Subject: Small SCARA robot arm for our catalogue

Hello,

We sell assembly equipment from a catalogue, mostly to small makers of electronics and medical devices. They keep asking for a compact four-axis SCARA arm to pick small parts from a tray and place them in a fixture. We expect to sell 1,200 a year.

It needs 350 mm reach, 150 mm of vertical stroke and 5 kg payload, gripper included. It should swing at least 120° to each side, pick as close as 140 mm to its own column, and turn a part to any angle. Held parts bring up to 0.04 kg m² about the tool axis. At full reach the tool should sweep at 3 m/s or more, and lift at 0.9 m/s. We want it to return to a point within ±0.02 mm, and to stay that way for years without anyone readjusting the drives. It runs two shifts a day in a dry hall, inside a guarded cell. A power cut must not drop the load, and no grease may drip on the work.

Our controller cabinet stays as it is: 200 V motor outputs, 500 W in all, with resolver inputs. The arm bolts to our plate with four M8 screws in a 106 mm square. Grippers clamp on a 16 mm h7 round shaft end and need ten signal wires and three 4 mm air tubes. Moving cables wear out, so a customer's fitter should be able to change them within an hour.

Please keep the base with its connectors within 220 x 150 mm, everything under 600 mm high, and the mass under 22 kg, so that two people can set it on a bench easily.

This is a premium product: precision sells it, but we don't pay for show. We have a machine shop with sheet metal, welding and painting, and regular suppliers for castings, forgings, extrusions, mouldings, pressings, heat treatment, plating and motion parts.

Regards,
Head of product

# The design

**Lift only what must go up**

The arms swing about upright axes, so gravity loads their bearings but not their motors. Only the vertical axis works against weight. Lifting the whole arm on a column would put about 15 kg on that axis, or 147 N. If only the tool shaft moves, it carries 5 kg of payload and about 0.5 kg of shaft and bridge: 5.5 x 9.81 = 54 N. A 50 W motor can do that, so the shaft slides in the end of the second arm.

**Dividing 350 mm**

Two equal arms of 175 mm would fold a little closer, to 108 mm. But the payload's inertia about the elbow would be 5 x 0.175² = 0.153 kg m², against 0.113 with a 150 mm second arm. I take 200 + 150 mm. With the elbow at 144°, the tool comes to √(200² + 150² − 2 x 200 x 150 x cos 36°) = 118 mm from the shoulder axis.

**Gears on the axes, no belts**

At 350 mm, 0.02 mm is an angle of only 12 seconds of arc. A belt stretches between motor and tool, and needs its tension checked. Each turning axis therefore has its motor and a strain wave gear in line, with the gear's own crossed-roller bearing carrying whatever it turns.

- Shoulder: 200 W, 50:1. Rated output is 0.64 x 50 x 0.85 = 27 N m, and the gear limits the peak to 73 N m. Payload (0.61 kg m²) and arms come to about 1.2 kg m² at full reach, so the peak gives 61 rad/s² and full speed, 610°/s, in under 0.2 s. A 100:1 gear at the same motor speed would sweep the tool at only 1.9 m/s.
- Elbow: 150 W, 50:1, 20 N m rated and 44 N m peak, 700°/s. Allowing as much inertia for the arm as for the payload, the peak gives about 200 rad/s².
- Roll: 100 W, 30:1, 8 N m rated and 16 N m peak, 1,020°/s. With 0.04 kg m² on the shaft the peak gives 400 rad/s².

At top speed these motors turn at 5,080 to 5,830 rpm, which their order must allow.

The gear units have outer rings of 84 and 74 mm, made to order. A stock 80 mm ring at the roll would need a bore of about 81 mm, which breaks out of the arm's nose, 38.9 mm in radius at the deck. The price is a longer lead time.

**Roll around the shaft, lift beside it**

The roll motor is hollow and sits on the tool axis. Its gear turns a ball spline nut, through which the 16 mm shaft slides. The lift's ball screw stands 62 mm away. That leaves 62 − 37.5 − 20 = 4.5 mm of metal between the seats of the roll drive and the lift motor.

A 12 mm lead gives 1,100 mm/s at 5,500 rpm; a 5 mm lead would give 460. Thrust is 75 N rated and 225 N peak. An aluminium bridge joins ball nut and shaft. At the peak its offset makes 225 x 0.062 = 14 N m, so the shaft hangs in a double-row bearing. The motor's spring-applied brake holds 0.32 x 2π / 0.012 = 168 N, three times the load. Shoulder and elbow need no brake.

**Iron below, aluminium above**

At this volume, sand casting suits the three structural pieces: patterns are affordable, and every seat is milled anyway.

The base is cast iron, cored for the motor and the wiring. The first arm is only 28 mm deep and has a gear sunk into each end, behind walls of 3 and 2.5 mm. Ductile iron is more than twice as stiff as aluminium there, for about 1.7 kg more. The second arm rides at the end of the first, where mass costs acceleration, so it is aluminium.

The cover is injection moulded in ABS. Thermoforming needs a cheaper tool, but can't form the screw bosses and ribs inside. Caps, washers and sleeves are turned from bar, and panels are cut by laser, none of which needs dedicated tooling.

**Thirteen lines over two turning joints**

Leads, user wires and air tubes cross from base to second arm in one hose of 15 mm bore, and fill 53% of it. A swivel at each end lets the axes bend the hose without twisting it. The lines inside do twist, by up to 140 + 144 = 284° over 660 mm, so they are torsion-rated.

The harness is built and tested on the bench with a plate at each end. It goes in as one piece: the base end drops through a window and its sockets are fixed at the rear panel, the arm's leads are plugged in, but for one screwed earth wire, and both plates are screwed down. The robot holds no drive electronics; resolvers and three home switches report to the controller.

**Stops**

A bolt head under each arm meets the part below at 142° and 146°, two degrees past the working range. The lift has an 8 mm nitrile buffer at each end, 1 mm past the stroke. The roll has no hard stop; the controller holds it to ±360°.

**Putting it together, and opening it again**

The shoulder gear is bolted from inside the base, then its motor goes in from below. The first arm goes on top. The second arm is completed on the bench with its drives and the elbow gear, lowered into the first arm's seat and bolted from underneath. Shaft, bridge and ball screw follow, and the stroke is run by hand before the nut is tightened. Then come harness, panels and cover.

A cap at the shoulder and another at the elbow come off alone. Under each is the screw that frees the motor shaft, so either motor comes out while gear and arm stay aligned. The shoulder's leaves downward, so the robot must first come off its mounting plate. O-rings at the gears, motors and caps and an oil seal in the roll drive keep the grease in.

**Check against the brief**

- Reach 350 mm, stroke 150 mm: met, with arms of 200 + 150 mm and 152 mm of travel between the buffers.
- Payload 5 kg: met on motor thrust and brake, 75 and 168 N against 54 N; bearing life to be confirmed with the gear maker, and the side load on the spline nut with its maker.
- Swing: met, ±140° against ±120°.
- Close picking: met at the front and sides, 118 mm against 140 mm. With both axes far to one side the nose would reach the hose and the base's rear, so the controller must bar that zone.
- Any tool angle, 0.04 kg m²: met, ±360° and 400 rad/s².
- Speed: met for the sweep, 10.6 rad/s x 0.35 m = 3.7 m/s against 3 m/s. Lifting is rated at 1.1 m/s against 0.9 m/s, to be tested on the ball screw.
- ±0.02 mm, and no readjustment for years: to be tested.
- Two shifts a day: motor heating to be tested.
- Load held without power: met, 168 N against 54 N.
- No dripping grease: to be tested. The gears are sealed, but the greased tool shaft slides bare above the work. It needs a wiper or bellows under the spline nut, which isn't in the model yet.
- Controller: met for the motors, 200 + 150 + 50 + 100 = 500 W at 200 V, with resolvers. Open for the rest: the brake needs a 24 V output of 0.3 A, and the home switches a 24 V supply and three inputs. The buyer must be asked whether the cabinet has them.
- M8 square, 16 mm h7 shaft, ten wires and three tubes: met.
- Harness change within an hour: to be tested.
- Base: met, 182 x 126 mm over the cable gland, against 220 x 150 mm.
- Height: met. The cover reaches 436.5 mm. The hose ends lie at 129 and 236 mm, so even folded double it stays below (660 + 129 + 236) / 2 + 8.5 = 521 mm, against 600 mm.
- Mass: not shown yet. 19 kg is specified against 22 kg, but the pieces' masses must still be added up.
- Premium cost: not costed.

Weak spots remain. The hard stops are sized for motor torque; a full-speed crash at the shoulder brings about ½ x 1.2 x 10.6² = 67 J and will damage them, so they must get dampers that can absorb it. A full-speed lift overrun with 5 kg is estimated at 3.8 kN on the buffer, of which about 2.4 kN passes through the bridge and would bend it; the buffer must become longer and softer, since a thicker bridge would still pass the blow on to the shaft's bearing. The ball screw has no upper bearing, so its critical speed must be worked out, and its running at 5,500 rpm needs a test. The bare shaft end travels from 113 mm above the table to 37 mm below it, so long grippers need a plinth under the robot. The arms and the bridge can pinch, which is why the guarded cell matters.

design.py (build123d, millimetres) builds the pieces and their assembly, and ends with product, the parts list, where each made piece names the folder of its shop programs. Its other words: bodies: what moves as one, the first standing still; joins: how the copies of a body hold; joints: a tree, each at 0 in the pose drawn; couples: gears, screws, belts and cables; cables: drawn only; order: each copy with the way it comes from, and how far; show: about six seconds of the product at work; stands: false if it is held, hung or bolted down; mounted: what a wall, door or bench holds; slack: loose by nature, but captive; yearly: how many are made in a year; spec: the ratings, loads, sizes and flows of such a product; drives: what moves each axis; tools: tool points with their payload; unit: two parts of one bought reducer or screw. Part 1 of 4:

FILE: design.py
"""Four-axis beltless SCARA robot: reach 200 + 150 mm, stroke 150 mm, payload 5 kg."""

import math
from functools import cache
from types import SimpleNamespace as Sizes

from build123d import *


def polar(r, angle, about=(0, 0)):
    return about[0] + r * math.cos(math.radians(angle)), about[1] + r * math.sin(math.radians(angle))


def circle_of(pcd, count, start=0):
    return [polar(pcd / 2, start + 360 * k / count) for k in range(count)]


def mirrored(point):
    """Where a hole of a part lies when the part is fitted upside down."""
    return point[0], -point[1]


def grid(dx, dy, about=(0, 0)):
    return [(about[0] + i * dx / 2, about[1] + j * dy / 2) for i in (-1, 1) for j in (-1, 1)]


# ---- Axes. The links and the cover are drawn about their own axis, at their height above the table.
ARM1, ARM2, STROKE, OVERTRAVEL = 200, 150, 150, 1
ELBOW_POSE = 26
SHOULDER_RANGE, SHOULDER_STOP = 140, 142
ELBOW_RANGE, ELBOW_STOP, ROLL_RANGE = 144, 146, 360
SHOULDER_RATIO, ELBOW_RATIO, ROLL_RATIO, SCREW_LEAD = 50, 50, 30, 12

# ---- Fits and holes
LEAD_IN, FIT, SHEET, CAST_FILLET = 0.5, 0.02, 1.5, 2.5
CLEAR = {3: 3.4, 4: 4.5, 5: 5.5, 6: 6.6, 8: 9}
PITCH = {3: 0.5, 4: 0.7, 5: 0.8, 6: 1, 8: 1.25}
COUNTERBORE = {3: 6, 4: 8}
COUNTERSINK = {3: 6.72, 4: 8.96, 5: 11.2}  # ISO 10642 heads
DRILL_POINT = 140
DOWEL = Sizes(d=3, length=8, out=3.5, tight=2.98, loose=3.1, pilot=2.8, reamed=5, drilled=6.5)  # ISO 2338; tight in the made piece and loose in the gear that it clocks

# ---- O-rings as (bore, cord), and their face grooves as cord: (width, depth)
GROOVES = {1: (1.5, 0.75), 1.5: (2, 1.15)}
SPIGOT_RING, SPLINE_RING = (52, 1.5), (45, 1)

# ---- Strain wave gear units of the hat type; z runs from the circular spline's seat
# Each comes assembled on its cross-roller bearing: a collar of the circular spline is ground into the inner ring, and a spigot of the brim into the outer ring.
# Teeth and wave generators are those of catalogue sizes 20 and 17; the outer rings are 6 smaller, to suit the arms' ends, and made to order.
# A wave generator is an ellipse whose long axis is cup / ratio over the round that is drawn, so it goes into its cup from the open end and passes no other bore
# The inner ring's threads end before the rollers' plane, and 1.8 of steel lies between the outer ring's threads and the raceway.
GEAR20 = Sizes(cup=50.2, spline_d=77, spline_h=8, lip=(80, 2.5), spigot=56, spigot_bore=49.6, ring_bore=53, land=68, race=63, outer=84,
               inner_pcd=62, inner_bolts=16, dowel_r=35, outer_pcd=76, outer_bolts=12, brim_bore=66, brim_ring=(68, 1))
GEAR17 = Sizes(cup=42.8, spline_d=66, spline_h=6.5, ring_bore=45, land=58, race=55, outer=74,
               inner_pcd=52, inner_bolts=8, dowel_r=26, outer_pcd=68, outer_bolts=8, brim_bore=58, brim_ring=(60, 1))
ROLL_SPLINE_D, CUP_WALL, DIAPHRAGM_T, BRIM_T, GEAR_GAP = 60, 0.5, 0.3, 2.5, 0.5
RING_W, RING_THREAD, ROLLER_D, ROLLER_PLANE = 15, 5.5, 4.5, 10.5
SPLINE_COLLAR_H, BRIM_SPIGOT_W, BRIM_SPIGOT_H = 1.5, 1.5, 1
SPIGOT_H, RECESS_H = 3.5, 2
for unit in (GEAR20, GEAR17):
    unit.height = unit.spline_h + RING_W + GEAR_GAP + BRIM_T
    unit.inner_holes, unit.inner_dowel = circle_of(unit.inner_pcd, unit.inner_bolts, 180 / unit.inner_bolts), (unit.dowel_r, 0)
    unit.outer_holes, unit.outer_dowel = circle_of(unit.outer_pcd, unit.outer_bolts), polar(unit.outer_pcd / 2, 180 / unit.outer_bolts)

# ---- Servo motors; z runs from the flange face along the shaft
MOTOR200 = Sizes(side=60, corner=76, length=68, tail=20, spigot=50, shaft=14, collar=17, collar_h=12, shaft_h=30, drum=32, key=5, key_l=12, key_at=22, end_screw=5, washer=20, wall=3,
                 holes=circle_of(70, 4, 45), sockets=[(8, -46), (8, -60)])
MOTOR150 = Sizes(side=40, corner=53, length=76, tail=18, spigot=30, shaft=8, collar=11, collar_h=13, shaft_h=25, drum=20, key=2, key_l=10, key_at=19, end_screw=3, washer=14, wall=3,
                 holes=circle_of(46, 2, -45), sockets=[(-6.5, -23), (6.5, -23)])
MOTOR50 = Sizes(side=40, length=27, brake=16, tail=9, ears=52, ear_r=4.5, shaft=8, collar=8, shaft_h=9, drum=22, wall=1.5, sockets=[(-6.5, -11), (6.5, -11)])
MOTOR_SPIGOT_H, MOTOR_FLANGE, MOTOR_SHIELD = 3, 6, 5
MOTOR_CORD = 1.5  # an O-ring round each spigot lies in a rebate of the seat
REBATE_W, REBATE_H = GROOVES[MOTOR_CORD]
TAIL_SHAFT, RESOLVER_ROTOR, AIR_GAP = 8, 16, 0.3
WASHER_T, HUB_PROUD = 4, 0.5
PLUG, PLUG_NOSE, PLUG_KEY, SOCKET = (10, 9, 12), (7, 6, 5), 1.5, (13, 12, 6)

# ---- Base
BASE_FRONT, BASE_REAR, BASE_HALF = -41, 106, 42
BASE_TOP, BASE_NOSE_R, BASE_EDGE = 123, 36, 0.8
FOOT_FRONT, FOOT_HALF, FOOT_T = -42, 63, 9.5
FOOT_R, FOOT_FILLET, FOOT_SEAT = 8, 3, 8
FOOT_HOLES = [(x, y) for x in (-27, 79) for y in (-53, 53)]  # for M8 bolts, 106 mm square
FOOT_DOWELS, FOOT_DOWEL_D, EARTH_AT = [(-14, -53), (92, -53)], 6, (100.5, -56)
FOOT_SPOT, EARTH_SPOT = 18, 9.5  # DIN 974-1, for an ISO 7089 M8 washer
ROOM_FRONT, ROOM_HALF, ROOM_NOSE_R, ROOM_STEP = -34.5, 34.5, 22.5, (24, 36)
BAY_HALF, BAY_FLOOR_X, BAY_FLOOR, CEILING = 27, 40, 12.5, 106
MOTOR_SEAT, MOTOR_RECESS_HALF, MOTOR_RECESS_R, MOTOR_RECESS_H = 108, 33.9, 22, 6
PANEL_X, PANEL_HALF, PANEL_SPAN, PANEL_R, PANEL_GAP = 99.5, 36, (8, 109), 4.5, 0.5
FLOOR_THREAD, PANEL_THREAD, EARTH_SCREW, HOME_THREAD = 7, 9, 4, 5
GLAND_PLATE = Sizes(front=66, half=25, t=8, corner=8, gap=0.15, screws=[(97, s * 19) for s in (-1, 1)])  # it lies flush in the base's top
HARNESS_WINDOW = Sizes(span=(70, 97.5), half=15, corner=7.5)  # under the gland plate; each of the harness's sockets passes it end first
SPLINE_SINK_D, SPLINE_SINK = 6.8, 2.5
PANEL_SCREWS, PANEL_EARTH = [(y, z) for y in (-31.5, 31.5) for z in (20, 100)], (8, 52)
FLOOR_SPAN, FLOOR_HALF, FLOOR_DEPTH, FLOOR_R = (-39.5, 48), 43.5, 4, 10
FLOOR_SCREWS = [(x, y) for x in (-5, 40) for y in (-38.5, 38.5)]
BASE_GLAND_X, CABLE_GLAND_AT, SHOULDER_HOME_R = 89, (-8, 29), 53.5
PANEL_UNIONS, PANEL_DSUB = [(19, z) for z in (20, 33, 46)], (19, 73)
BRACKET_Y, BRACKET_W = -10, 30
SHELF_Z, SHELF_L, BRACKET_H, BEND_R = 72, 65, 15.5, 1.5
BRACKET_HOLES = [(-7, 11), (7, 11)]  # from the middle of a bracket's heel
BRACKET_SCREWS = [(BRACKET_Y - y, SHELF_Z - z) for y, z in BRACKET_HOLES]
# The harness couplers have two rows of poles each. The power plug is too wide for the signal socket, and the signal plug too long for the power socket
POWER_COUPLER = Sizes(at=(72, -16.2), poles=16, pitch=4.2, nose=(34.8, 9.6, 7), key_side=1)
SIGNAL_COUPLER = Sizes(at=(72, -2.3), poles=28, pitch=2.5, nose=(36.2, 6.2, 7), key_side=-1)
# Each home switch's pigtail ends in a small coupler. The roll's has its key on the other side, since it lies beside the elbow's
SWITCH_COUPLER, ROLL_COUPLER = (Sizes(poles=4, pitch=2.5, nose=(6.2, 6.2, 7), key_side=side) for side in (1, -1))
SHOULDER_COUPLER_AT, COUPLER_WALL, COUPLER_H = (43, -16.2), 1.5, 8

# ---- First arm
ARM1_BOTTOM, ARM1_TOP, HUB_R, TIP_R = 131, 159, 45, 39.5
WAIST_X, WAIST_HALF, WAIST_BLEND = -60, 36.4, 200  # the waist stays 2 clear of the conduit gland on the shoulder's stops
TAIL_X, TAIL_BOTTOM = 12, 149
LUG_W, LUG_BLEND = 10, 4.5
REBATE_Z, SPINE_HALF, SPINE_BLEND, SPINE_EDGE, ELBOW_HOME_R = 155, 30, 30, 1, 51
CAP_SPIGOT_H, CAP_GAP, CAP_THREAD, OUTPUT_SINK = 3, 0.3, 5.8, 3.5
SHOULDER_CAP = Sizes(recess=83, depth=5, rim_t=1.5, crown=62, spigot=40, o_ring=(43, 1.5), holes=GEAR20.outer_holes[::3])
BARE_BOLTS = [hole for hole in GEAR20.outer_holes if hole not in SHOULDER_CAP.holes]  # these stand in notches of the cap, and hold the arm while the cap is off
ELBOW_CAP = Sizes(recess=54.6, depth=3, spigot=32, o_ring=(35, 1.5), holes=circle_of(45, 4))
# Each hard stop is a bolt with a sleeve: the shoulder's meets the base's flank, the elbow's the first arm's flank under the rebate.
SHOULDER_BUTT = Sizes(bolt=6, d=10, sleeve=6, thread=12)
ELBOW_BUTT = Sizes(bolt=8, d=13, sleeve=9, thread=18)
TAPER = math.degrees(math.asin(TIP_R / math.hypot(ARM1 + WAIST_X, WAIST_HALF)) - math.atan2(WAIST_HALF, ARM1 + WAIST_X))  # of the flank, from the elbow to the waist
SHOULDER_STOP_R = (BASE_HALF + SHOULDER_BUTT.d / 2) / math.sin(math.radians(SHOULDER_STOP))
ELBOW_STOP_R = (TIP_R + ELBOW_BUTT.d / 2) / math.sin(math.radians(ELBOW_STOP - TAPER))
SHOULDER_TARGET, ELBOW_TARGET = Sizes(at=(SHOULDER_HOME_R, 0), depth=8), Sizes(at=(ELBOW_HOME_R - ARM1, 0), depth=10)
SPARE_HOLE = Sizes(at=(-65, 0), depth=10)  # under the arm, closed by a screw

# ---- Second arm: a boat of one nose arc, two flank arcs and a straight run to the stern
NOSE_R, FLANK_R, FLANK_X, RUN_ANGLE = 42, 198, -58, 15
STERN, STERN_R = 94, 10
FLANK_Y = math.sqrt((FLANK_R - NOSE_R) ** 2 - (ARM2 + FLANK_X) ** 2)
ARM2_BOTTOM, BAND, SEAM = 165, 178, 192
BOX_TOP, BOX_FRONT = 228.5, 23.5
STEP_INSET, STEP_R, STEP_EDGE = 11, 5, 0.8
DRAFT, POCKET_DRAFT = math.tan(math.radians(1)), math.tan(math.radians(2))
BOSS_D, BOSS_BOTTOM, BOSS_BORE = 54, 159, 46
GUARD_BOTTOM, GUARD_ANGLES = 155, (70, 194)
DECK, DECK_INSET, DECK_END = 195, 3.1, 3
SADDLE, SADDLE_INSET, SADDLE_R, SADDLE_FRONT = 214, 5, 49, -156
SADDLE_REACH, SADDLE_HALF, SADDLE_THREAD, PAD_THREAD = 67, 35, 11, 8
PLATE_THREAD = 8
ARM2_FLOOR, POCKET_FRONT, POCKET_INSET = 191, -92, 17
BOX_FLOOR, BOX_WALL, BOX_ROOM_X = 194, 7.5, 36
ELBOW_PAD, ELBOW_PAD_D = 181, 64
HOME_PAD_AT, HOME_PAD_D, ARM_EARTH, ARM_EARTH_THREAD = (57.5, 0), 32, (64, 0), 9
ROLL_BORE, ROLL_FLOOR = 75, 182
LIFT_SEAT, LIFT_STEP_X = 206.5, 40.5  # the lift motor's ears lie on a step of the saddle, and its resolver hangs through the arm
SWITCH_PAD_AT, SWITCH_PAD_D, SWITCH_PAD, SWITCH_PAD_THREAD = (-52, -26), 36, 189, 7
SWITCH_SHELF_L, SWITCH_WINDOWS = 22, [(-13, 7), (-13, -7)]  # the elbow's, then the roll's
CLIP_POST_AT = (-74, -59)  # on the deck; its clip keeps the roll motor's two leads from the lift's coupling and bridge
POSTS, POST_BOSS_R, POST_SEAT, POST_L = [(-106, -47.5), (-50, 54), (-26, -50)], 8, 185, 85
PLATE_INSET, PLATE_FRONT, PLATE_SCREWS = 1.4, 24.5, [(x, s * y) for x, y in ((31, 49.5), (86, 33.5)) for s in (-1, 1)]
ARM_GLAND_AT, ARM_UNIONS, ARM_DSUB = (66, 2), [(x, -27.5) for x in (49.5, 62.5, 75.5)], (60, 28)

# ---- Cover; the tower is drawn along its own axis, which runs from the spline shaft to the ball screw
WALL, COVER_RIM, COVER_END, SKIRT_R = 2.5, SEAM + 0.2, 23, 6
LEDGE, LEDGE_RISE, LEDGE_FROM, COVER_TAIL_R = 230, 3, -84, 43.5
ROOF_TOP, ROOF_X, ROOF_R, ROOF_EDGE = 307, -46, 340, 8
TOWER_BLEND = 1.5
TOWER_ANGLE, TOWER_LEVEL, TOWER_FOOT, TOWER_R = 28, 425, 268, 26
TOWER_STEP, TOWER_STEP_R, TOWER_L, TOWER_CORNER = 37, 5, 79, 15
TOWER_TOP, TOWER_PEAK, TOWER_ARC = 436.5, 85, 400
TOWER_EDGE, TOWER_DRAFT = 5, math.tan(math.radians(2))
EYE_D, EYE_BOTTOM, EYE_WALL, EYE_EDGE = 37, 420, 2, 1.5
COVER_BOSS_D, INSERT_D, INSERT_L = 9, 5, 6
INSERT_HOLE, CORE_PIN_END = (4.7, 4.5), 4.2  # from its mouth down, the hole is 0.3 to 0.5 under the heat-set insert's knurl
RIB_ANGLES, RIB_L, RIB_T = (-105, 90, -70), 16, (1.1, 1.5)  # from each boss to the wall

# ---- Roll drive; its x axis points at the motor's sockets
ROLL_ANGLE, ROLL_EARS, ROLL_EAR_PCD = -52, (30, -30, 132), 84
ROLL_EAR_R, ROLL_FLANGE_D, ROLL_FLANGE_T = 5, 76, 6
HOUSING_D, HOUSING_H = 60, 23
STATOR_D, STATOR_BORE, STATOR_H, STATOR_SEAT = 46, 30, 12, 7
WINDING = Sizes(outside=40, inside=33, high=2.5, gap=1.5)  # the potted heads, and the air between them and any metal
WINDING_ROOM = (WINDING.outside + 2 * WINDING.gap, WINDING.inside - 2 * WINDING.gap)
THIN_BEARING, BEARING_LIP, BEARING_LIP_H, BEARING_PRESS = (20, 27, 4), 25, 1.2, 0.012
LEAD_NOTCH, RESOLVER_NOTCH = (6, 5), (4, 4)
SHIELD_H, ROLL_SPIGOT = 4, 1.5
ROLL_CAP_H, ROLL_CAP_TOP, ROLL_CAP_SINK, ROLL_CAP_BORE = 7, 1.5, 5, 22
# The upper bearing is the fixed one: the retainer holds it on its lip with 230 N, against 32 N of the wave generator's thrust and the wave washer's 24 N.
RETAINER = Sizes(outside=45.6, t=0.8, squeeze=0.3, room=0.5)
WAVE_WASHER = Sizes(outside=26.5, inside=23, strip=0.3, free=1.3, fitted=1)
RESOLVER_D, RESOLVER_H = 40, 6
QUILL_BORE, QUILL_SEAT, QUILL_COLLAR = 17, 22, 23.5
QUILL_COLLAR_H, QUILL_END, QUILL_FLAT = 1, -17, 9.6
MAGNET_D, MAGNET_H = 29, 11
QUILL_FLAT_W, CUP_RELIEF, SEAT_THREAD = 4, 1, 8
ROLL_HUB_D, ROLL_HUB_H, ROLL_HOME_R, ROLL_HOME_ANGLE = 30, 4.5, GEAR17.outer_pcd / 2, -45
SPANNER_RELIEF_D, SPANNER_RELIEF_AT = 14, polar(ROLL_HOME_R + 2, ROLL_HOME_ANGLE)
ROLL_EARTH_ANGLE = 54
ROLL_EARTH = polar(34.5, ROLL_EARTH_ANGLE)
SOCKET_BLOCK = (12, 31, 26)
ROLL_SOCKETS, SOCKET_SCREW, SOCKET_SINK = [(36.3, -9.5), (36.3, 9.5)], (38.5, 0), 11
SEAT_FLANGE_T, SEAT_HUB_D, SEAT_TUBE_D = 3, 44, 36
SEAT_TUBE_H, SEAT_PILOT_H, SEAL_H = 11.5, 1.5, 4
SEAL_PRESS, SEAL_LIP = 0.2, 0.6  # on the diameter
SEAL_LEAD_IN = Sizes(d=18, angle=30)  # the hollow shaft's end, which opens the seal's lip
SPLINE_NUT = Sizes(d=28, length=36, flange=43, flange_t=6, pcd=36, sink=3.5, bottom=160)
ROLL_OUTPUT = SADDLE - GEAR17.height

# ---- Tool shaft: 16 h7, bore 11, 15 across the flat
SHAFT_D, SHAFT_BORE, SHAFT_TIP = 16, 11, 113
SHAFT_FLAT, SHAFT_FLAT_SPAN, BALL_D = 7, (5, 17), 3
COLLAR_D, COLLAR_H, COLLAR_Z = 31, 9, 139
COLLAR_SCREW_X, COLLAR_SEAT = 11, 5
MARK_SCREW, MARK_R, MARK_ANGLE, SLIT = 4, 12, 100, 1

# ---- Lift drive
SCREW_OFFSET, SCREW_D, JOURNAL_L = 62, 12, 8  # 4.5 of metal stays between the seats of the roll drive and the lift motor
BRIDGE_Z, BRIDGE_H, BRIDGE_NOSE_R, BRIDGE_BLOCK = 403.5, 10, 21, (26, 37)
BRIDGE_R, BRIDGE_MOUTH, BRIDGE_STEP_X, NUT_SEAT = 5, 14, 23, 7.5
BRIDGE_BOSS_D, BRIDGE_LIP, BRIDGE_LIP_D = 32.5, 2, 26  # on an overrun the boss rises into the cover's eye
TOP_BEARING, THRUST_RING_D, THRUST_RING_T = (15, 28, 10), 19, 2  # two rows, for the moment of the screw's offset
CLAMP = Sizes(d=44, t=3, bore=26, recess=1.5, gap=0.25, holes=circle_of(36, 4, 45))  # the gap stays open, so that the screws (0.6 N m, thread-locked) press on the outer ring
LOCKNUT = Sizes(d=25, face=21, high=8, screw=4, screw_z=4.5, screw_angles=(90, -90))  # tightened to 10 N m, then locked by its set screws
BALL_NUT = Sizes(d=24, length=30, flange=(26, 36), flange_t=8, holes=(17, 28), sink=3.5)
BALL_NUT_BORE = BALL_NUT.d + 0.4  # the nut finds its place while the stroke is run by hand, and is tightened then
# One buffer at each end, 90 Shore A. An overrun at full speed with 5 kg brings 5.5 J, which squeezes it by 4 with 3.8 kN; the bridge has room for 4.5.
BUFFER_D, BUFFER_T, BUFFER_BORE = 22, 8, SCREW_D + 0.2
LIMIT_SCREW, LIMIT_T, LIMIT_HUB_H = 4, 3, 2.8  # the screw bears 8 kN
TANG_W, TANG_H, TANG_PLAY = 7.9, 3, 0.1  # two flats on the ball screw's end key the limit block
COUPLING_D, COUPLING_H, COUPLING_SCREW, COUPLING_SCREW_X = 26, 17, 4, 7.5  # at 4 N m each screw grips its shaft against 3.5 kN; the load pulls 2.4 kN on the upper buffer
COUPLING_SEAT, COUPLING_SCREWS = 7, (4.5, 12.5)
NUT_TOP = BRIDGE_Z + NUT_SEAT + BALL_NUT.flange_t
SCREW_TOP, SCREW_FOOT = NUT_TOP + OVERTRAVEL + BUFFER_T, NUT_TOP - BALL_NUT.length - STROKE - OVERTRAVEL - BUFFER_T
BEARING_FOOT = CLAMP.t - CLAMP.recess
BEARING_Z = BRIDGE_Z + BEARING_FOOT

# ---- Fittings
CONDUIT_D, CONDUIT_BORE = 17, 15
SWIVEL = Sizes(foot=4, floor=2, bead=22, bead_h=3, play=0.1)  # the sleeve that holds the hose's end, and turns in its gland
CONDUIT_GLAND = Sizes(thread=25, bore=CONDUIT_BORE, foot=33.5, foot_h=4, hexagon=8.5, collar=32, collar_h=10.5, cap=31, shoulder=21, height=28, tip=19)
CABLE_GLAND = Sizes(thread=25, bore=18, foot=38.5, foot_h=2, hexagon=13.5, collar=37, collar_h=17.5, cap=37, shoulder=32.5, height=38.5, tip=26)
GLAND_PITCH, GLAND_THREAD_L, GLAND_NUT = 1.5, 8, (30, 5)
UNION_THREAD, UNION_AF, UNION_HEX, UNION_OUT, UNION_IN = 8, 11, 4, 11, 15
TUBE_D = 4
DSUB_PITCH, DSUB_CUTOUT = 33.3, (27, 10)  # D-sub shell size A, 15 poles
HOME_L, ROLL_HOME_THREAD, ROLL_HOME_L, FINE = 25, 4, 22, 0.5
# Each switch is screwed in until HOME_GAP is left to its target, and locked. All other iron then passes at three times its range or more: 3.5 at the shoulder, 4.5 at the elbow, 2.5 at the roll.
HOME_NUT, ROLL_HOME_NUT, HOME_GAP = (7, 4), (6, 2.4), 0.5
NUTS = {3: (5.5, 2.4), 4: (7, 3.2)}  # ISO 4032: across flats, high
PLATE_SEMS, EARTH_SEMS = Sizes(d=3, length=8, flat=(7, 0.5), spring=(5.2, 0.7)), Sizes(d=EARTH_SCREW, length=8, flat=(9, 0.8), spring=(7, 1))  # captive washers as across, thick
LUG = Sizes(eye=8, hole=4.3, t=0.8, barrel_x=8, barrel=4, height=10)
CLIP = Sizes(bore=5, t=1, width=10, hole=4.3, loop_y=9)  # its loop closes on two leads of 2.8

UP = (Align.CENTER, Align.CENTER, Align.MIN)


# ---------------------------------------------------------------- Drawing aids
def half_section(*corners):
    """The sketch of a round piece, from its corners as (diameter, z)."""
    with BuildSketch(Plane.XZ) as sketch:
        with BuildLine():
            Polyline(*[(d / 2, z) for d, z in corners], close=True)
        make_face()
    return sketch.sketch


def symmetric(start, *steps):
    """An outline that is symmetric about x, from its +y half: each step is (point, radius), 0 for a straight."""
    with BuildSketch() as sketch:
        with BuildLine():
            for point, radius in steps:
                RadiusArc(start, point, radius) if radius else Line(start, point)
                start = point
            mirror(about=Plane.XZ)
        make_face()
    return sketch.sketch


def level(sketch, z):
    return sketch.moved(Location((0, 0, z)))


def rod(d, z0, z1, at=((0, 0),), mode=Mode.ADD, plane=Plane.XY):
    with Locations(plane), Locations(*[(x, y, min(z0, z1)) for x, y in at]):
        Cylinder(d / 2, abs(z1 - z0), align=UP, mode=mode)


def bore(d, z0, z1, at=((0, 0),), plane=Plane.XY):
    rod(d, z0, z1, at, Mode.SUBTRACT, plane)


def ring(outside, inside, z0, z1):
    with BuildPart() as piece:
        rod(outside, z0, z1)
        bore(inside, z0, z1)
    return piece.part


def cord_groove(o_ring, face, way, at=(0, 0)):
    """An O-ring's groove in a face; way is 1 if the metal lies above it."""
    middle, (width, depth) = sum(o_ring), GROOVES[o_ring[1]]
    add(ring(middle + width, middle - width, *sorted((face, face + way * depth))).moved(Location(at)), mode=Mode.SUBTRACT)


def block(size, at, mode=Mode.ADD):
    with Locations(at):
        Box(*size, align=UP, mode=mode)


def seat(d, mouth, floor, at=(0, 0)):
    """A bore with a lead-in chamfer at its mouth."""
    way = math.copysign(LEAD_IN, floor - mouth)
    section = half_section((0, mouth), (d + 2 * LEAD_IN, mouth), (d, mouth + way), (d, floor), (0, floor))
    revolve(section.moved(Location(at)), Axis((*at, 0), (0, 0, 1)), mode=Mode.SUBTRACT)


def drilled_depth(size, depth):
    return depth + 3 * PITCH[size]


def tapped(size, mouth, depth, at, plane=Plane.XY):
    """Blind tapped holes, with the tap drill's run-on; a negative depth goes down."""
    way, core = math.copysign(1, depth), size - PITCH[size]
    end = mouth + way * drilled_depth(size, abs(depth))
    point = way * core / 2 / math.tan(math.radians(DRILL_POINT / 2))
    with BuildPart(mode=Mode.PRIVATE) as hole:
        revolve(half_section((0, mouth), (size, mouth), (size, mouth + depth), (core, mouth + depth), (core, end), (0, end + point)), Axis.Z)
    with Locations(plane), Locations(*at):
        add(hole.part, mode=Mode.SUBTRACT)


def dowel_hole(mouth, way, at, reamer=DOWEL.tight):
    """A blind reamed hole, with the pilot drill's run-on; way is 1 if the metal lies above the mouth."""
    point = DOWEL.pilot / 2 / math.tan(math.radians(DRILL_POINT / 2))
    corners = [(0, 0), (reamer, 0), (reamer, DOWEL.reamed), (DOWEL.pilot, DOWEL.reamed), (DOWEL.pilot, DOWEL.drilled), (0, DOWEL.drilled + point)]
    section = half_section(*[(d, mouth + way * depth) for d, depth in corners])
    revolve(section.moved(Location(at)), Axis((*at, 0), (0, 0, 1)), mode=Mode.SUBTRACT)


def hexagon(across_flats, z0, z1, mode=Mode.ADD):
    with BuildSketch(Plane.XY.offset(z0), mode=Mode.PRIVATE) as sketch:
        RegularPolygon(across_flats / 2, 6, major_radius=False, rotation=30)
    extrude(sketch.sketch, z1 - z0, mode=mode)


def corners_near(sketch, *points):
    return [sketch.vertices().sort_by_distance((*point, 0))[0] for point in points]


TOOL_AT = (-ARM2, 0)
SCREW_AT = polar(SCREW_OFFSET, TOWER_ANGLE, TOOL_AT)
TOWER = Location((*TOOL_AT, 0), (0, 0, TOWER_ANGLE))
SWITCH_BRACKET_X = SWITCH_PAD_AT[0] - BRACKET_H / 2
SWITCH_SCREWS = [(SWITCH_BRACKET_X + z, SWITCH_PAD_AT[1] + y) for y, z in BRACKET_HOLES]
LIFT_EARS = [polar(s * MOTOR50.ears / 2, TOWER_ANGLE + 90, SCREW_AT) for s in (-1, 1)]
ROLL_FEET = [polar(ROLL_EAR_PCD / 2, ROLL_ANGLE + a, TOOL_AT) for a in ROLL_EARS]


# ---------------------------------------------------------------- Base
def base_plan(front=BASE_FRONT, rear=BASE_REAR):
    return symmetric((front, 0), ((front, BASE_HALF - BASE_NOSE_R), 0), ((front + BASE_NOSE_R, BASE_HALF), BASE_NOSE_R), ((rear, BASE_HALF), 0), ((rear, 0), 0))


def rounded_plan(x0, x1, half, radius, y=0):
    with BuildSketch() as plan:
        with Locations(((x0 + x1) / 2, y)):
            RectangleRounded(x1 - x0, 2 * half, radius)
    return plan.sketch


def foot_plan():
    return rounded_plan(FOOT_FRONT, BASE_REAR, FOOT_HALF, FOOT_R)


def floor_plan(gap=0):
    return rounded_plan(FLOOR_SPAN[0] + gap, FLOOR_SPAN[1] - gap, FLOOR_HALF - gap, FLOOR_R - gap)


def panel_plan(gap=0):
    """The rear panel's recess in y and z."""
    return rounded_plan(gap - PANEL_HALF, PANEL_HALF - gap, (PANEL_SPAN[1] - PANEL_SPAN[0]) / 2 - gap, PANEL_R - gap, sum(PANEL_SPAN) / 2)


def gland_plate_plan(gap=0):
    """The recess for the gland plate, which runs out at the base's rear; with gap, the plate itself."""
    plate = GLAND_PLATE
    with BuildSketch() as plan:
        add(rounded_plan(plate.front + gap, BASE_REAR + 2 * plate.corner, plate.half - gap, plate.corner - gap))
        if gap:
            add(base_plan(), mode=Mode.INTERSECT)
    return plan.sketch


def harness_window_plan():
    return rounded_plan(*HARNESS_WINDOW.span, HARNESS_WINDOW.half, HARNESS_WINDOW.corner)


GLAND_SEAT = BASE_TOP - GLAND_PLATE.t


def base_room(past=1):
    """The cored room: open below for the motor, and behind for the harness."""
    plan = symmetric((ROOM_FRONT, 0), ((ROOM_FRONT, ROOM_HALF - ROOM_NOSE_R), 0), ((ROOM_FRONT + ROOM_NOSE_R, ROOM_HALF), ROOM_NOSE_R),
                     ((ROOM_STEP[0], ROOM_HALF), 0), ((ROOM_STEP[1], BAY_HALF), 0), ((BASE_REAR + past, BAY_HALF), 0), ((BASE_REAR + past, 0), 0))
    with BuildPart() as room:
        extrude(level(plan, -past), CEILING + past, dir=(0, 0, 1))
        fillet(room.edges().filter_by(Axis.Z).filter_by_position(Axis.X, *ROOM_STEP), 8)
        fillet(room.edges().group_by(Axis.Z)[-1].filter_by_position(Axis.X, ROOM_FRONT - 1, BASE_REAR), CAST_FILLET)
        block((2 * (BASE_REAR + past - BAY_FLOOR_X), 2 * FOOT_HALF, BAY_FLOOR + past), (BASE_REAR + past, 0, -past), Mode.SUBTRACT)  # the bay's floor
        fillet(room.edges().filter_by(Axis.X).filter_by_position(Axis.Z, BAY_FLOOR - 1, BAY_FLOOR + 1), CAST_FILLET)
    return room.part


def make_base():
    with BuildPart() as base:
        extrude(rounded_plan(FOOT_FRONT - 10, BASE_REAR + 10, FOOT_HALF, FOOT_R), FOOT_T)
        extrude(base_plan(), BASE_TOP, dir=(0, 0, 1))
        fillet(base.faces().filter_by(Plane.XY).sort_by(Axis.Z)[1].inner_wires()[0].edges().filter_by_position(Axis.X, FOOT_FRONT, BASE_REAR - 1), FOOT_FILLET)
        extrude(foot_plan(), BASE_TOP, mode=Mode.INTERSECT)
        chamfer(base.edges().group_by(Axis.Z)[-1], BASE_EDGE)
        add(base_room(), mode=Mode.SUBTRACT)
        # Foot: bolt holes, dowel holes, earth screw, and the recess of the bottom cover
        bore(CLEAR[8], 0, FOOT_T, FOOT_HOLES)
        bore(FOOT_SPOT, FOOT_SEAT, FOOT_T + 1, FOOT_HOLES)
        bore(FOOT_DOWEL_D, 0, FOOT_T, FOOT_DOWELS)
        bore(EARTH_SCREW, 0, FOOT_T, [EARTH_AT])
        bore(EARTH_SPOT, FOOT_SEAT, FOOT_T + 1, [EARTH_AT])
        extrude(floor_plan(), FLOOR_DEPTH, mode=Mode.SUBTRACT)
        tapped(3, FLOOR_DEPTH, FLOOR_THREAD, FLOOR_SCREWS)
        # Top: the gear's seat, the home switch, and the gland plate's recess with the window for the harness
        seat(GEAR20.spigot, BASE_TOP, BASE_TOP - SPIGOT_H)
        dowel_hole(BASE_TOP, -1, GEAR20.inner_dowel, DOWEL.d)  # H7, as a press would crack grey iron; the gear shuts this dowel in
        bore(HOME_THREAD, CEILING, BASE_TOP, [(SHOULDER_HOME_R, 0)])
        extrude(level(gland_plate_plan(), GLAND_SEAT), GLAND_PLATE.t, mode=Mode.SUBTRACT)
        extrude(level(harness_window_plan(), CEILING), GLAND_SEAT - CEILING, mode=Mode.SUBTRACT)
        bore(3, CEILING, GLAND_SEAT, GLAND_PLATE.screws)
        # The motor is screwed up against the ceiling; its wave generator stays in the gear when it comes out
        extrude(level(rounded_plan(-MOTOR_RECESS_HALF, MOTOR_RECESS_HALF, MOTOR_RECESS_HALF, MOTOR_RECESS_R), MOTOR_SEAT), -MOTOR_RECESS_H, mode=Mode.SUBTRACT)
        bore(MOTOR200.spigot, MOTOR_SEAT, BASE_TOP)
        bore(MOTOR200.spigot + 2 * REBATE_W, MOTOR_SEAT, MOTOR_SEAT + REBATE_H)
        bore(4, MOTOR_SEAT, BASE_TOP, MOTOR200.holes)
        # The gear's bolts go in from below, sunk under the motor's flange
        bore(SPLINE_SINK_D, MOTOR_SEAT, MOTOR_SEAT + SPLINE_SINK, GEAR20.inner_holes)
        with Locations(*[Location((x, y, MOTOR_SEAT + SPLINE_SINK), (180, 0, 0)) for x, y in GEAR20.inner_holes]):
            CounterSinkHole(CLEAR[3] / 2, COUNTERSINK[3] / 2, BASE_TOP - MOTOR_SEAT, counter_sink_angle=90)
        # Rear: recess and screws of the panel
        extrude(panel_plan().moved(Plane.YZ.offset(PANEL_X).location), BASE_REAR - PANEL_X, mode=Mode.SUBTRACT)
        tapped(4, PANEL_X, -PANEL_THREAD, PANEL_SCREWS, Plane.YZ)
    return base.part


def make_gland_plate():
    """Carries the conduit's gland, and goes on and off with the finished harness; z = 0 is its seat."""
    with BuildPart() as plate:
        extrude(gland_plate_plan(GLAND_PLATE.gap), GLAND_PLATE.t, dir=(0, 0, 1))
        chamfer(plate.edges().group_by(Axis.Z)[-1].sort_by(Axis.X)[-1], BASE_EDGE)
        bore(CONDUIT_GLAND.thread, 0, GLAND_PLATE.t, [(BASE_GLAND_X, 0)])
        with Locations(*[(x, y, GLAND_PLATE.t) for x, y in GLAND_PLATE.screws]):
            CounterSinkHole(CLEAR[3] / 2, COUNTERSINK[3] / 2, counter_sink_angle=90)
    return plate.part


DSUB_SCREWS = [(s * DSUB_PITCH / 2, 0) for s in (-1, 1)]


def dsub_cutout(at, turn=0):
    with BuildSketch() as cutout:
        RectangleRounded(*DSUB_CUTOUT, 2)
        with Locations(*DSUB_SCREWS):
            Circle(1.6)
    return cutout.sketch.moved(Location(at, turn))


def make_rear_panel():
    with BuildPart() as panel:
        extrude(panel_plan(PANEL_GAP), SHEET)
        bore(CLEAR[4], 0, SHEET, [*PANEL_SCREWS, PANEL_EARTH])
        bore(CLEAR[3], 0, SHEET, BRACKET_SCREWS)
        bore(CABLE_GLAND.thread + 0.4, 0, SHEET, [CABLE_GLAND_AT])
        bore(UNION_THREAD + 0.3, 0, SHEET, PANEL_UNIONS)
        extrude(dsub_cutout(PANEL_DSUB, 90), SHEET, mode=Mode.SUBTRACT)
    return panel.part


def make_bottom_cover():
    with BuildPart() as cover:
        extrude(floor_plan(PANEL_GAP), SHEET)
        bore(CLEAR[3], 0, SHEET, FLOOR_SCREWS)
    return cover.part


def coupler_window(coupler):
    return tuple(side + 2 * COUPLER_WALL for side in coupler.nose[:2])


def angle_bracket(shelf, windows):
    """Its heel is the origin. The screwed leg points to +z; the shelf points to -x, and has a window for each (coupler, place)."""
    with BuildPart() as bracket:
        with BuildSketch(Plane.XZ) as angle:
            Polygon((0, 0), (0, BRACKET_H), (-SHEET, BRACKET_H), (-SHEET, SHEET), (-shelf, SHEET), (-shelf, 0), align=None)
            fillet(corners_near(angle, (-SHEET, SHEET)), BEND_R)
            fillet(corners_near(angle, (0, 0)), BEND_R + SHEET)
        extrude(amount=BRACKET_W / 2, both=True)
        bore(CLEAR[3], -SHEET, 0, BRACKET_HOLES, Plane.YZ)
        for coupler, place in windows:
            block((*coupler_window(coupler), SHEET), (*place, 0), Mode.SUBTRACT)
    return bracket.part


PLUG_WINDOWS = [(coupler, mirrored((x - PANEL_X, y - BRACKET_Y)))
                for coupler, (x, y) in ((POWER_COUPLER, POWER_COUPLER.at), (SIGNAL_COUPLER, SIGNAL_COUPLER.at), (SWITCH_COUPLER, SHOULDER_COUPLER_AT))]
ARM_WINDOWS = list(zip((SWITCH_COUPLER, ROLL_COUPLER), SWITCH_WINDOWS))


def make_plug_bracket():
    """Hangs upside down on the rear panel, and carries the couplers of the harness and of the shoulder's home switch."""
    return angle_bracket(SHELF_L, PLUG_WINDOWS)


def make_switch_bracket():
    """Stands in the second arm, and carries the couplers of the elbow's and the roll's home switches."""
    return angle_bracket(SWITCH_SHELF_L, ARM_WINDOWS)


# ---------------------------------------------------------------- First arm
def first_arm_plan(tail=0):
    """Tapers from both round ends to the waist; tail draws the hub out behind."""
    reach = math.hypot(WAIST_X, WAIST_HALF)
    touch = polar(HUB_R, math.degrees(math.atan2(WAIST_HALF, WAIST_X) - math.acos(HUB_R / reach)))
    hub = [((0, HUB_R), HUB_R), ((tail, HUB_R), 0)] if tail else []
    with BuildSketch() as plan:
        add(symmetric((-ARM1 - TIP_R, 0), (polar(TIP_R, 90 - TAPER, (-ARM1, 0)), TIP_R), ((WAIST_X, WAIST_HALF), 0), (touch, 0), *hub, ((tail + HUB_R, 0), HUB_R)))
        fillet(corners_near(plan, (WAIST_X, WAIST_HALF), (WAIST_X, -WAIST_HALF)), WAIST_BLEND)
    return plan.sketch


def lug_plan():
    """The arm's lower part with the lug for the home target."""
    with BuildSketch() as plan:
        add(first_arm_plan())
        with Locations((HUB_R, 0)):
            Rectangle(4 * TAIL_X, LUG_W)
        fillet(corners_near(plan, (HUB_R, LUG_W / 2), (HUB_R, -LUG_W / 2)), LUG_BLEND)
        add(first_arm_plan(TAIL_X), mode=Mode.INTERSECT)
    return plan.sketch


def spine_plan():
    """The top: the rebates along both upper edges leave a spine between the two round ends."""
    rise = SPINE_HALF + SPINE_BLEND
    x0, x1 = -ARM1 + math.sqrt((TIP_R + SPINE_BLEND) ** 2 - rise**2), -math.sqrt((HUB_R + SPINE_BLEND) ** 2 - rise**2)
    a, b = polar(TIP_R, math.degrees(math.atan2(rise, x0 + ARM1)), (-ARM1, 0)), polar(HUB_R, math.degrees(math.atan2(rise, x1)))
    return symmetric((-ARM1 - TIP_R, 0), (a, TIP_R), ((x0, SPINE_HALF), -SPINE_BLEND), ((x1, SPINE_HALF), 0), (b, -SPINE_BLEND),
                     ((0, HUB_R), HUB_R), ((TAIL_X, HUB_R), 0), ((TAIL_X + HUB_R, 0), HUB_R))


SHOULDER_BRIM, ELBOW_SPLINE = BASE_TOP + GEAR20.height, ARM2_BOTTOM + RECESS_H
ELBOW_BRIM = ELBOW_SPLINE - GEAR17.height
ELBOW_AT = (-ARM1, 0)
ELBOW_BOLTS, ELBOW_DOWELS, ELBOW_CAP_SCREWS = ([(x - ARM1, y) for x, y in holes] for holes in (GEAR17.outer_holes, [mirrored(GEAR17.outer_dowel)], ELBOW_CAP.holes))
SHOULDER_CAP_SEAT, ELBOW_CAP_SEAT = ARM1_TOP - SHOULDER_CAP.depth, ARM1_BOTTOM + ELBOW_CAP.depth


def make_first_arm():
    with BuildPart() as arm:
        extrude(level(spine_plan(), REBATE_Z), ARM1_TOP - REBATE_Z, dir=(0, 0, 1))
        chamfer(arm.edges().group_by(Axis.Z)[-1], SPINE_EDGE)
        extrude(level(first_arm_plan(TAIL_X), TAIL_BOTTOM), REBATE_Z - TAIL_BOTTOM, dir=(0, 0, 1))
        extrude(level(lug_plan(), ARM1_BOTTOM), TAIL_BOTTOM - ARM1_BOTTOM, dir=(0, 0, 1))
        # Shoulder: the gear from below, the cap from above
        seat(GEAR20.outer, ARM1_BOTTOM, SHOULDER_BRIM)
        seat(SHOULDER_CAP.recess, ARM1_TOP, SHOULDER_CAP_SEAT)
        bore(SHOULDER_CAP.spigot, ARM1_BOTTOM, ARM1_TOP)
        cord_groove(SHOULDER_CAP.o_ring, SHOULDER_CAP_SEAT, -1)
        bore(CLEAR[3], ARM1_BOTTOM, ARM1_TOP, GEAR20.outer_holes)
        bore(DOWEL.tight, SHOULDER_BRIM, SHOULDER_CAP_SEAT, [GEAR20.outer_dowel])
        # Elbow: the gear from above, its bolts and the cap from below
        seat(GEAR17.outer, ARM1_TOP, ELBOW_BRIM, ELBOW_AT)
        cord_groove(GEAR17.brim_ring, ELBOW_BRIM, -1, ELBOW_AT)
        bore(DOWEL.tight, ARM1_BOTTOM, ELBOW_BRIM, ELBOW_DOWELS)
        bore(CLEAR[3], ARM1_BOTTOM, ARM1_TOP, ELBOW_BOLTS)
        bore(COUNTERBORE[3], ARM1_BOTTOM, ARM1_BOTTOM + OUTPUT_SINK, ELBOW_BOLTS)
        seat(ELBOW_CAP.recess, ARM1_BOTTOM, ELBOW_CAP_SEAT, ELBOW_AT)
        bore(ELBOW_CAP.spigot, ARM1_BOTTOM, ARM1_TOP, [ELBOW_AT])
        cord_groove(ELBOW_CAP.o_ring, ELBOW_CAP_SEAT, 1, ELBOW_AT)
        tapped(3, ELBOW_CAP_SEAT, CAP_THREAD, ELBOW_CAP_SCREWS)
        # Hard stop, spare hole and the two home targets
        tapped(SHOULDER_BUTT.bolt, ARM1_BOTTOM, SHOULDER_BUTT.thread, [(-SHOULDER_STOP_R, 0)])
        tapped(4, ARM1_BOTTOM, SPARE_HOLE.depth, [SPARE_HOLE.at])
        tapped(3, ARM1_BOTTOM, SHOULDER_TARGET.depth, [SHOULDER_TARGET.at])
        tapped(4, ARM1_TOP, -ELBOW_TARGET.depth, [ELBOW_TARGET.at])
    return arm.part


def cap_section(cap):
    """From the spigot's end round to the outer face; z = 0 is the seat."""
    rim, spigot, c = cap.recess - 2 * CAP_GAP, cap.spigot - 2 * FIT, LEAD_IN
    if cap is SHOULDER_CAP:
        face = [(rim, cap.rim_t), (cap.crown, cap.rim_t), (cap.crown, cap.depth - c), (cap.crown - 2 * c, cap.depth)]
    else:
        face = [(rim, cap.depth - c), (rim - 2 * c, cap.depth)]
    return [(0, -CAP_SPIGOT_H), (spigot - 2 * c, -CAP_SPIGOT_H), (spigot, c - CAP_SPIGOT_H), (spigot, 0), (rim, 0), *face, (0, cap.depth)]


def make_shoulder_cap():
    """Held by four of the gear's bolts. It comes off by itself, for grease and for the screw that frees the motor from its wave generator."""
    with BuildPart() as lid:
        revolve(half_section(*cap_section(SHOULDER_CAP)), Axis.Z)
        bore(CLEAR[3], 0, SHOULDER_CAP.rim_t, SHOULDER_CAP.holes)
        with BuildSketch():
            for x, y in BARE_BOLTS:
                SlotCenterPoint((1.1 * x, 1.1 * y), (x, y), COUNTERBORE[3])
        extrude(amount=SHOULDER_CAP.rim_t, mode=Mode.SUBTRACT)
    return lid.part


def make_elbow_cap():
    """Comes off by itself, for grease and for the screw that frees the motor from its wave generator."""
    with BuildPart() as lid:
        revolve(half_section(*cap_section(ELBOW_CAP)), Axis.Z)
        with Locations(*[(x, y, ELBOW_CAP.depth) for x, y in ELBOW_CAP.holes]):
            CounterSinkHole(CLEAR[3] / 2, COUNTERSINK[3] / 2, counter_sink_angle=90)
    return lid.part


def butt_sleeve(butt):
    with BuildPart() as sleeve:
        rod(butt.d, 0, butt.sleeve)
        bore(CLEAR[butt.bolt], 0, butt.sleeve)
    return sleeve.part


def make_stop_sleeve():
    return butt_sleeve(SHOULDER_BUTT)


def make_elbow_stop_sleeve():
    return butt_sleeve(ELBOW_BUTT)


# ---------------------------------------------------------------- Second arm
ELBOW_MOTOR_SCREWS = [mirrored(hole) for hole in MOTOR150.holes]
FLANK_AT = (FLANK_X, -FLANK_Y)
BOW_ANGLE = math.degrees(math.atan2(FLANK_Y, -ARM2 - FLANK_X))  # where the nose arc meets the flank arc


def run_point(inset, x):
    """The point at x on the straight run."""
    start = polar(FLANK_R - inset, 90 - RUN_ANGLE, FLANK_AT)
    return x, start[1] - (x - start[0]) * math.tan(math.radians(RUN_ANGLE))


def boat(inset, corner=None):
    """The second arm's outline, inset from the band's lower edge."""
    with BuildSketch() as plan:
        add(symmetric((-ARM2 - NOSE_R + inset, 0), (polar(NOSE_R - inset, BOW_ANGLE, TOOL_AT), NOSE_R - inset),
                      (polar(FLANK_R - inset, 90 - RUN_ANGLE, FLANK_AT), FLANK_R - inset), (run_point(inset, STERN - inset), 0), ((STERN - inset, 0), 0)))
        x, y = run_point(inset, STERN - inset)
        fillet(corners_near(plan, (x, y), (x, -y)), corner or STERN_R - inset)
    return plan.sketch


def leaning(z):
    """How far the drafted flank of arm and cover stands in at that height."""
    return (z - BAND) * DRAFT


def strip(x0, x1):
    with BuildSketch() as plan:
        with Locations(((x0 + x1) / 2, 0)):
            Rectangle(x1 - x0, 2 * ARM2)
    return plan.sketch


def deck_plan():
    with BuildSketch() as plan:
        add(boat(DECK_INSET))
        add(strip(DECK_END, ARM2), mode=Mode.SUBTRACT)
    return plan.sketch


def saddle_core(grow=0):
    """The metal round the roll gear and the lift motor."""
    with BuildSketch() as plan:
        with Locations(TOOL_AT):
            Circle(SADDLE_R + grow)
        add(rounded_plan(0, SADDLE_REACH + grow, SADDLE_HALF + grow, 6 + grow).moved(TOWER))
        fillet(corners_near(plan, *(polar(SADDLE_R, TOWER_ANGLE + s * 45, TOOL_AT) for s in (-1, 1))), 10 - grow)
    return plan.sketch


def saddle_plan(grow=0):
    with BuildSketch() as plan:
        add(saddle_core(grow))
        add(boat(SADDLE_INSET - grow), mode=Mode.INTERSECT)
        add(strip(SADDLE_FRONT - grow, 0), mode=Mode.INTERSECT)
    return plan.sketch


def pocket_plan(shrink=0):
    with BuildSketch() as plan:
        add(boat(POCKET_INSET + shrink, 8 - shrink))
        add(saddle_core(2 + shrink), mode=Mode.SUBTRACT)
        add(strip(-2 * ARM2, POCKET_FRONT + shrink), mode=Mode.SUBTRACT)
        with Locations(*POSTS[1:]):
            Circle(POST_BOSS_R + shrink, mode=Mode.SUBTRACT)
        beside_posts = corners_near(plan, *((x + s * POST_BOSS_R, y) for x, y in POSTS[1:] for s in (-1, 1)))
        fillet([*plan.vertices().group_by(Axis.X)[0], *beside_posts], 4 - shrink)
    return plan.sketch


def box_room_plan(shrink=0):
    with BuildSketch() as plan:
        add(boat(BOX_WALL + shrink, 13 - shrink))
        add(strip(BOX_ROOM_X + shrink, ARM2), mode=Mode.INTERSECT)
        fillet(plan.vertices().group_by(Axis.X)[0], 6 - shrink)
    return plan.sketch

def drafted(plan, z0, z1, slope, mode=Mode.ADD):
    """Lofts plan(0) at z0 to plan(slope x height) at z1."""
    loft([level(plan(0), z0), level(plan(slope * abs(z1 - z0)), z1)], ruled=True, mode=mode)


def cast_pocket(plan, z0, z1, slope):
    with BuildPart() as pocket:
        drafted(plan, z0, z1, slope)
        fillet(pocket.faces().sort_by(Axis.Z)[0].edges(), CAST_FILLET)
    return pocket.part


def guard_plan():
    with BuildSketch() as plan:
        with BuildLine():
            CenterArc(TOOL_AT, BOSS_D / 2, GUARD_ANGLES[0], GUARD_ANGLES[1] - GUARD_ANGLES[0])
            Polyline(polar(BOSS_D / 2, GUARD_ANGLES[1], TOOL_AT), TOOL_AT, polar(BOSS_D / 2, GUARD_ANGLES[0], TOOL_AT))
        make_face()
    return plan.sketch


def lift_step_plan():
    """Where the saddle is lowered for the lift motor."""
    return strip(LIFT_STEP_X, SCREW_OFFSET + MOTOR50.side).moved(TOWER)


def second_arm_blank(stock=0):
    """The second arm as it is cast, with stock on the faces that are milled."""
    top = BOX_TOP + stock
    with BuildPart() as blank:
        drafted(boat, BAND, top, DRAFT)
        front = BOX_FRONT - stock
        loft([level(strip(-2 * ARM2, front - stock), SEAM + stock), level(strip(-2 * ARM2, front), top)], ruled=True, mode=Mode.SUBTRACT)
        drafted(lambda d: boat(STEP_INSET + d, STEP_R - d), BAND, ARM2_BOTTOM - stock, POCKET_DRAFT)
        if stock:
            loft([level(boat(DECK_INSET - stock) & strip(-2 * ARM2, BOX_FRONT), SEAM), level(boat(DECK_INSET - 0.3) & strip(-2 * ARM2, BOX_FRONT), DECK + stock)], ruled=True)
        else:
            extrude(level(deck_plan(), SEAM), DECK - SEAM, dir=(0, 0, 1))
        drafted(saddle_plan, SADDLE + stock, DECK, POCKET_DRAFT)
        add(cast_pocket(lambda d: pocket_plan(-d), ARM2_FLOOR, top, POCKET_DRAFT * 0.75), mode=Mode.SUBTRACT)
        add(cast_pocket(box_room_plan, top, BOX_FLOOR, POCKET_DRAFT), mode=Mode.SUBTRACT)
    return blank.part


def make_second_arm():
    with BuildPart() as arm:
        add(second_arm_blank())
        chamfer(arm.edges().group_by(Axis.Z)[0], STEP_EDGE)
        # Nose: the boss and its guard, and the seats of the roll and lift drives
        rod(BOSS_D, BOSS_BOTTOM, ARM2_BOTTOM, [TOOL_AT])
        extrude(level(guard_plan(), GUARD_BOTTOM), BOSS_BOTTOM - GUARD_BOTTOM, dir=(0, 0, 1))
        bore(BOSS_BORE, GUARD_BOTTOM, SADDLE, [TOOL_AT])
        seat(ROLL_BORE, SADDLE, ROLL_FLOOR, TOOL_AT)
        extrude(level(lift_step_plan(), LIFT_SEAT), SADDLE - LIFT_SEAT, mode=Mode.SUBTRACT)
        seat(MOTOR50.side, LIFT_SEAT, ARM2_BOTTOM, SCREW_AT)
        tapped(4, SADDLE, -SADDLE_THREAD, ROLL_FEET)
        tapped(4, LIFT_SEAT, -SADDLE_THREAD, LIFT_EARS)
        # Elbow: the gear's recess below, the motor's seat above
        seat(GEAR17.spline_d, ARM2_BOTTOM, ELBOW_SPLINE)
        bore(ELBOW_PAD_D, ELBOW_PAD, ARM2_FLOOR)
        bore(MOTOR150.spigot, ARM2_BOTTOM, ELBOW_PAD)
        bore(MOTOR150.spigot + 2 * REBATE_W, ELBOW_PAD - REBATE_H, ELBOW_PAD)
        bore(CLEAR[3], ARM2_BOTTOM, ELBOW_PAD, GEAR17.inner_holes)
        dowel_hole(ELBOW_SPLINE, 1, GEAR17.inner_dowel)
        tapped(4, ELBOW_PAD, -PAD_THREAD, ELBOW_MOTOR_SCREWS)
        # Hard stop, home switch, earth screw, switch bracket, clip post, cover posts and harness plate
        tapped(ELBOW_BUTT.bolt, ARM2_BOTTOM, ELBOW_BUTT.thread, [(-ELBOW_STOP_R, 0)])
        bore(HOME_THREAD, ARM2_BOTTOM, ARM2_FLOOR, [(ELBOW_HOME_R, 0)])
        bore(HOME_PAD_D, ELBOW_PAD, ARM2_FLOOR, [HOME_PAD_AT])
        tapped(EARTH_SCREW, ELBOW_PAD, -ARM_EARTH_THREAD, [ARM_EARTH])
        bore(SWITCH_PAD_D, SWITCH_PAD, ARM2_FLOOR, [SWITCH_PAD_AT])
        tapped(3, SWITCH_PAD, -SWITCH_PAD_THREAD, SWITCH_SCREWS)
        tapped(4, DECK, -PAD_THREAD, [CLIP_POST_AT])
        bore(CLEAR[4], ARM2_BOTTOM, DECK, POSTS)
        bore(COUNTERBORE[4], ARM2_BOTTOM, POST_SEAT, POSTS)
        tapped(3, BOX_TOP, -PLATE_THREAD, PLATE_SCREWS)
    return arm.part


def make_harness_plate():
    with BuildPart() as plate:
        with BuildSketch() as plan:
            add(boat(PLATE_INSET))
            add(strip(PLATE_FRONT, ARM2), mode=Mode.INTERSECT)
            fillet(plan.vertices().group_by(Axis.X)[0], 2)
        extrude(amount=SHEET, dir=(0, 0, 1))
        bore(CLEAR[3], 0, SHEET, PLATE_SCREWS)
        bore(CONDUIT_GLAND.thread + 0.4, 0, SHEET, [ARM_GLAND_AT])
        bore(UNION_THREAD + 0.3, 0, SHEET, ARM_UNIONS)
        extrude(dsub_cutout(ARM_DSUB), SHEET, mode=Mode.SUBTRACT)
    return plate.part


# ---------------------------------------------------------------- Cover
# Above the ledge the flank turns in earlier, on an arc that runs into a round tail about the elbow.
LEDGE_ANGLE = math.degrees(math.acos((LEDGE_FROM - FLANK_X) / FLANK_R))
LEDGE_AT = polar(FLANK_R, LEDGE_ANGLE, FLANK_AT)
SWEEP_R = (math.hypot(*LEDGE_AT) ** 2 - COVER_TAIL_R**2) / (2 * (sum(p * n for p, n in zip(LEDGE_AT, polar(1, LEDGE_ANGLE))) - COVER_TAIL_R))
SWEEP_AT = polar(-SWEEP_R, LEDGE_ANGLE, LEDGE_AT)
TAIL_ANGLE = math.degrees(math.atan2(-SWEEP_AT[1], -SWEEP_AT[0]))


def cover_section(z, wall, skirt):
    """The cover's outline at height z, of the skirt or of the hood above the ledge."""
    inset = leaning(z) + wall
    flank, sweep, end = FLANK_R - inset, SWEEP_R - inset, COVER_END - wall - (z - SEAM) * DRAFT

    def on_sweep(x):
        return x, SWEEP_AT[1] + math.sqrt(sweep**2 - (x - SWEEP_AT[0]) ** 2)

    if skirt:
        corner = SKIRT_R - wall
        centre = run_point(inset + corner, end - corner)
        side = [(polar(flank, 90 - RUN_ANGLE, FLANK_AT), flank), (polar(corner, 90 - RUN_ANGLE, centre), 0), ((end, centre[1]), corner), (on_sweep(end), 0)]
    else:
        side = [(on_sweep(x), sweep) for x in (-12, end - 12, end - 6, end)]
    with BuildLine() as half:
        start = polar(NOSE_R - inset, BOW_ANGLE, TOOL_AT)
        bow = start
        for point, radius in [(polar(flank, LEDGE_ANGLE, FLANK_AT), flank), *side, (polar(COVER_TAIL_R - inset, TAIL_ANGLE), sweep)]:
            RadiusArc(start, point, radius) if radius else Line(start, point)
            start = point
        mirror(about=Plane.XZ)
        RadiusArc((bow[0], -bow[1]), bow, NOSE_R - inset)
        RadiusArc(start, (start[0], -start[1]), COVER_TAIL_R - inset)
    return level(Face(Wire(half.edges())), z)


def tower_section(z, wall):
    """A round nose over the spline shaft, and a wider lobe round the ball screw behind an S-shaped step."""
    grow = (TOWER_LEVEL - z) * TOWER_DRAFT - wall
    half, rear, corner = TOWER_R + grow, TOWER_L + grow, TOWER_CORNER + grow
    hollow, crest = TOWER_STEP_R + wall, TOWER_STEP_R - wall
    turn = polar(hollow, -45, (TOWER_STEP, half + hollow))
    centre = polar(crest, -45, turn)
    wide = centre[1] + crest
    plan = symmetric((-half, 0), ((0, half), half), ((TOWER_STEP, half), 0), (turn, -hollow), ((centre[0], wide), crest),
                     ((rear - corner, wide), 0), ((rear, wide - corner), corner), ((rear, 0), 0))
    return level(plan, z)


def vault(x, top, radius, wall):
    """Trims the piece to a barrel vault across y, which peaks at x."""
    with Locations((x, 0, top - radius)):
        Cylinder(radius - wall, 2 * ARM2, rotation=(90, 0, -90), mode=Mode.INTERSECT)


@cache
def cover_body(wall=0):
    """The cover as a solid; with wall, the room inside it."""
    ledge = LEDGE - wall
    with BuildPart() as tower:
        loft([tower_section(z, wall) for z in (TOWER_FOOT - wall, TOWER_TOP + 1)], ruled=True)
        vault(TOWER_PEAK, TOWER_TOP, TOWER_ARC, wall)
        fillet(tower.faces().sort_by(Axis.Z)[-1].edges(), TOWER_EDGE - wall)
        if not wall:  # the eye over the spline shaft
            revolve(half_section((0, EYE_BOTTOM), (EYE_D, EYE_BOTTOM), (EYE_D + 0.6, TOWER_TOP + 1), (0, TOWER_TOP + 1)), Axis.Z, mode=Mode.SUBTRACT)
            fillet(next(face for face in tower.faces() if face.inner_wires()).inner_wires()[0].edges(), EYE_EDGE)
    with BuildPart() as body:
        loft([cover_section(z, wall, z <= ledge) for z in (COVER_RIM - wall, ledge, ledge + LEDGE_RISE, ROOF_TOP + 1)], ruled=True)
        vault(ROOF_X, ROOF_TOP, ROOF_R, wall)
        fillet(body.faces().sort_by(Axis.Z)[-1].edges(), ROOF_EDGE - wall)
        add(tower.part.moved(TOWER))
        if not wall:
            flanks = [face for face in body.faces() if face.bounding_box().max.Z > BRIDGE_Z]
            fillet([edge for face in flanks for edge in face.edges() if edge.bounding_box().max.Z < ROOF_TOP + 1], TOWER_BLEND)
    return body.part


@cache
def cover_room():
    """All that the mould's core fills: the room and the arch over the harness box, less the eye's collar, the bosses and their ribs."""
    boss_foot, arch_top = DECK + POST_L, BOX_TOP + SHEET + 0.5
    with BuildPart() as room:
        add(cover_body(WALL))
        eye_h = TOWER_TOP - EYE_BOTTOM
        with Locations((*TOOL_AT, EYE_BOTTOM)):
            Cone(EYE_D / 2 + EYE_WALL, EYE_D / 2 + EYE_WALL + eye_h * DRAFT, eye_h, align=UP, mode=Mode.SUBTRACT)
        with Locations(*[(x, y, boss_foot) for x, y in POSTS]):
            Cone(COVER_BOSS_D / 2, COVER_BOSS_D / 2 + 0.25, ROOF_TOP - boss_foot, align=UP, mode=Mode.SUBTRACT)
        for (x, y), angle in zip(POSTS, RIB_ANGLES):
            ends = [rounded_plan(0, RIB_L, t / 2, 0.3).moved(Location((x, y, z), (0, 0, angle))) for t, z in zip(RIB_T, (boss_foot + 1, ROOF_TOP))]
            loft(ends, ruled=True, mode=Mode.SUBTRACT)
            depth = ROOF_TOP - (x - ROOF_X) ** 2 / (2 * ROOF_R) - WALL - boss_foot
            pin = half_section((0, -1), (INSERT_HOLE[0], -1), (INSERT_HOLE[0], 0), (INSERT_HOLE[1], INSERT_L), (CORE_PIN_END, depth), (0, depth))
            revolve(pin.moved(Location((x, y, boss_foot))), Axis((x, y, 0), (0, 0, 1)))
        loft([level(strip(COVER_END + 0.2, ARM2), COVER_RIM - WALL), level(strip(COVER_END + 1, ARM2), arch_top)], ruled=True)
    return room.part


def make_cover():
    with BuildPart() as cover:
        add(cover_body())
        add(cover_room(), mode=Mode.SUBTRACT)
    return cover.part


# ---------------------------------------------------------------- Roll drive; z = 0 is the saddle and the circular spline's seat
ROLL_EAR_HOLES = [polar(ROLL_EAR_PCD / 2, a) for a in ROLL_EARS]
ROLL_HOME_AT = polar(ROLL_HOME_R, ROLL_HOME_ANGLE)
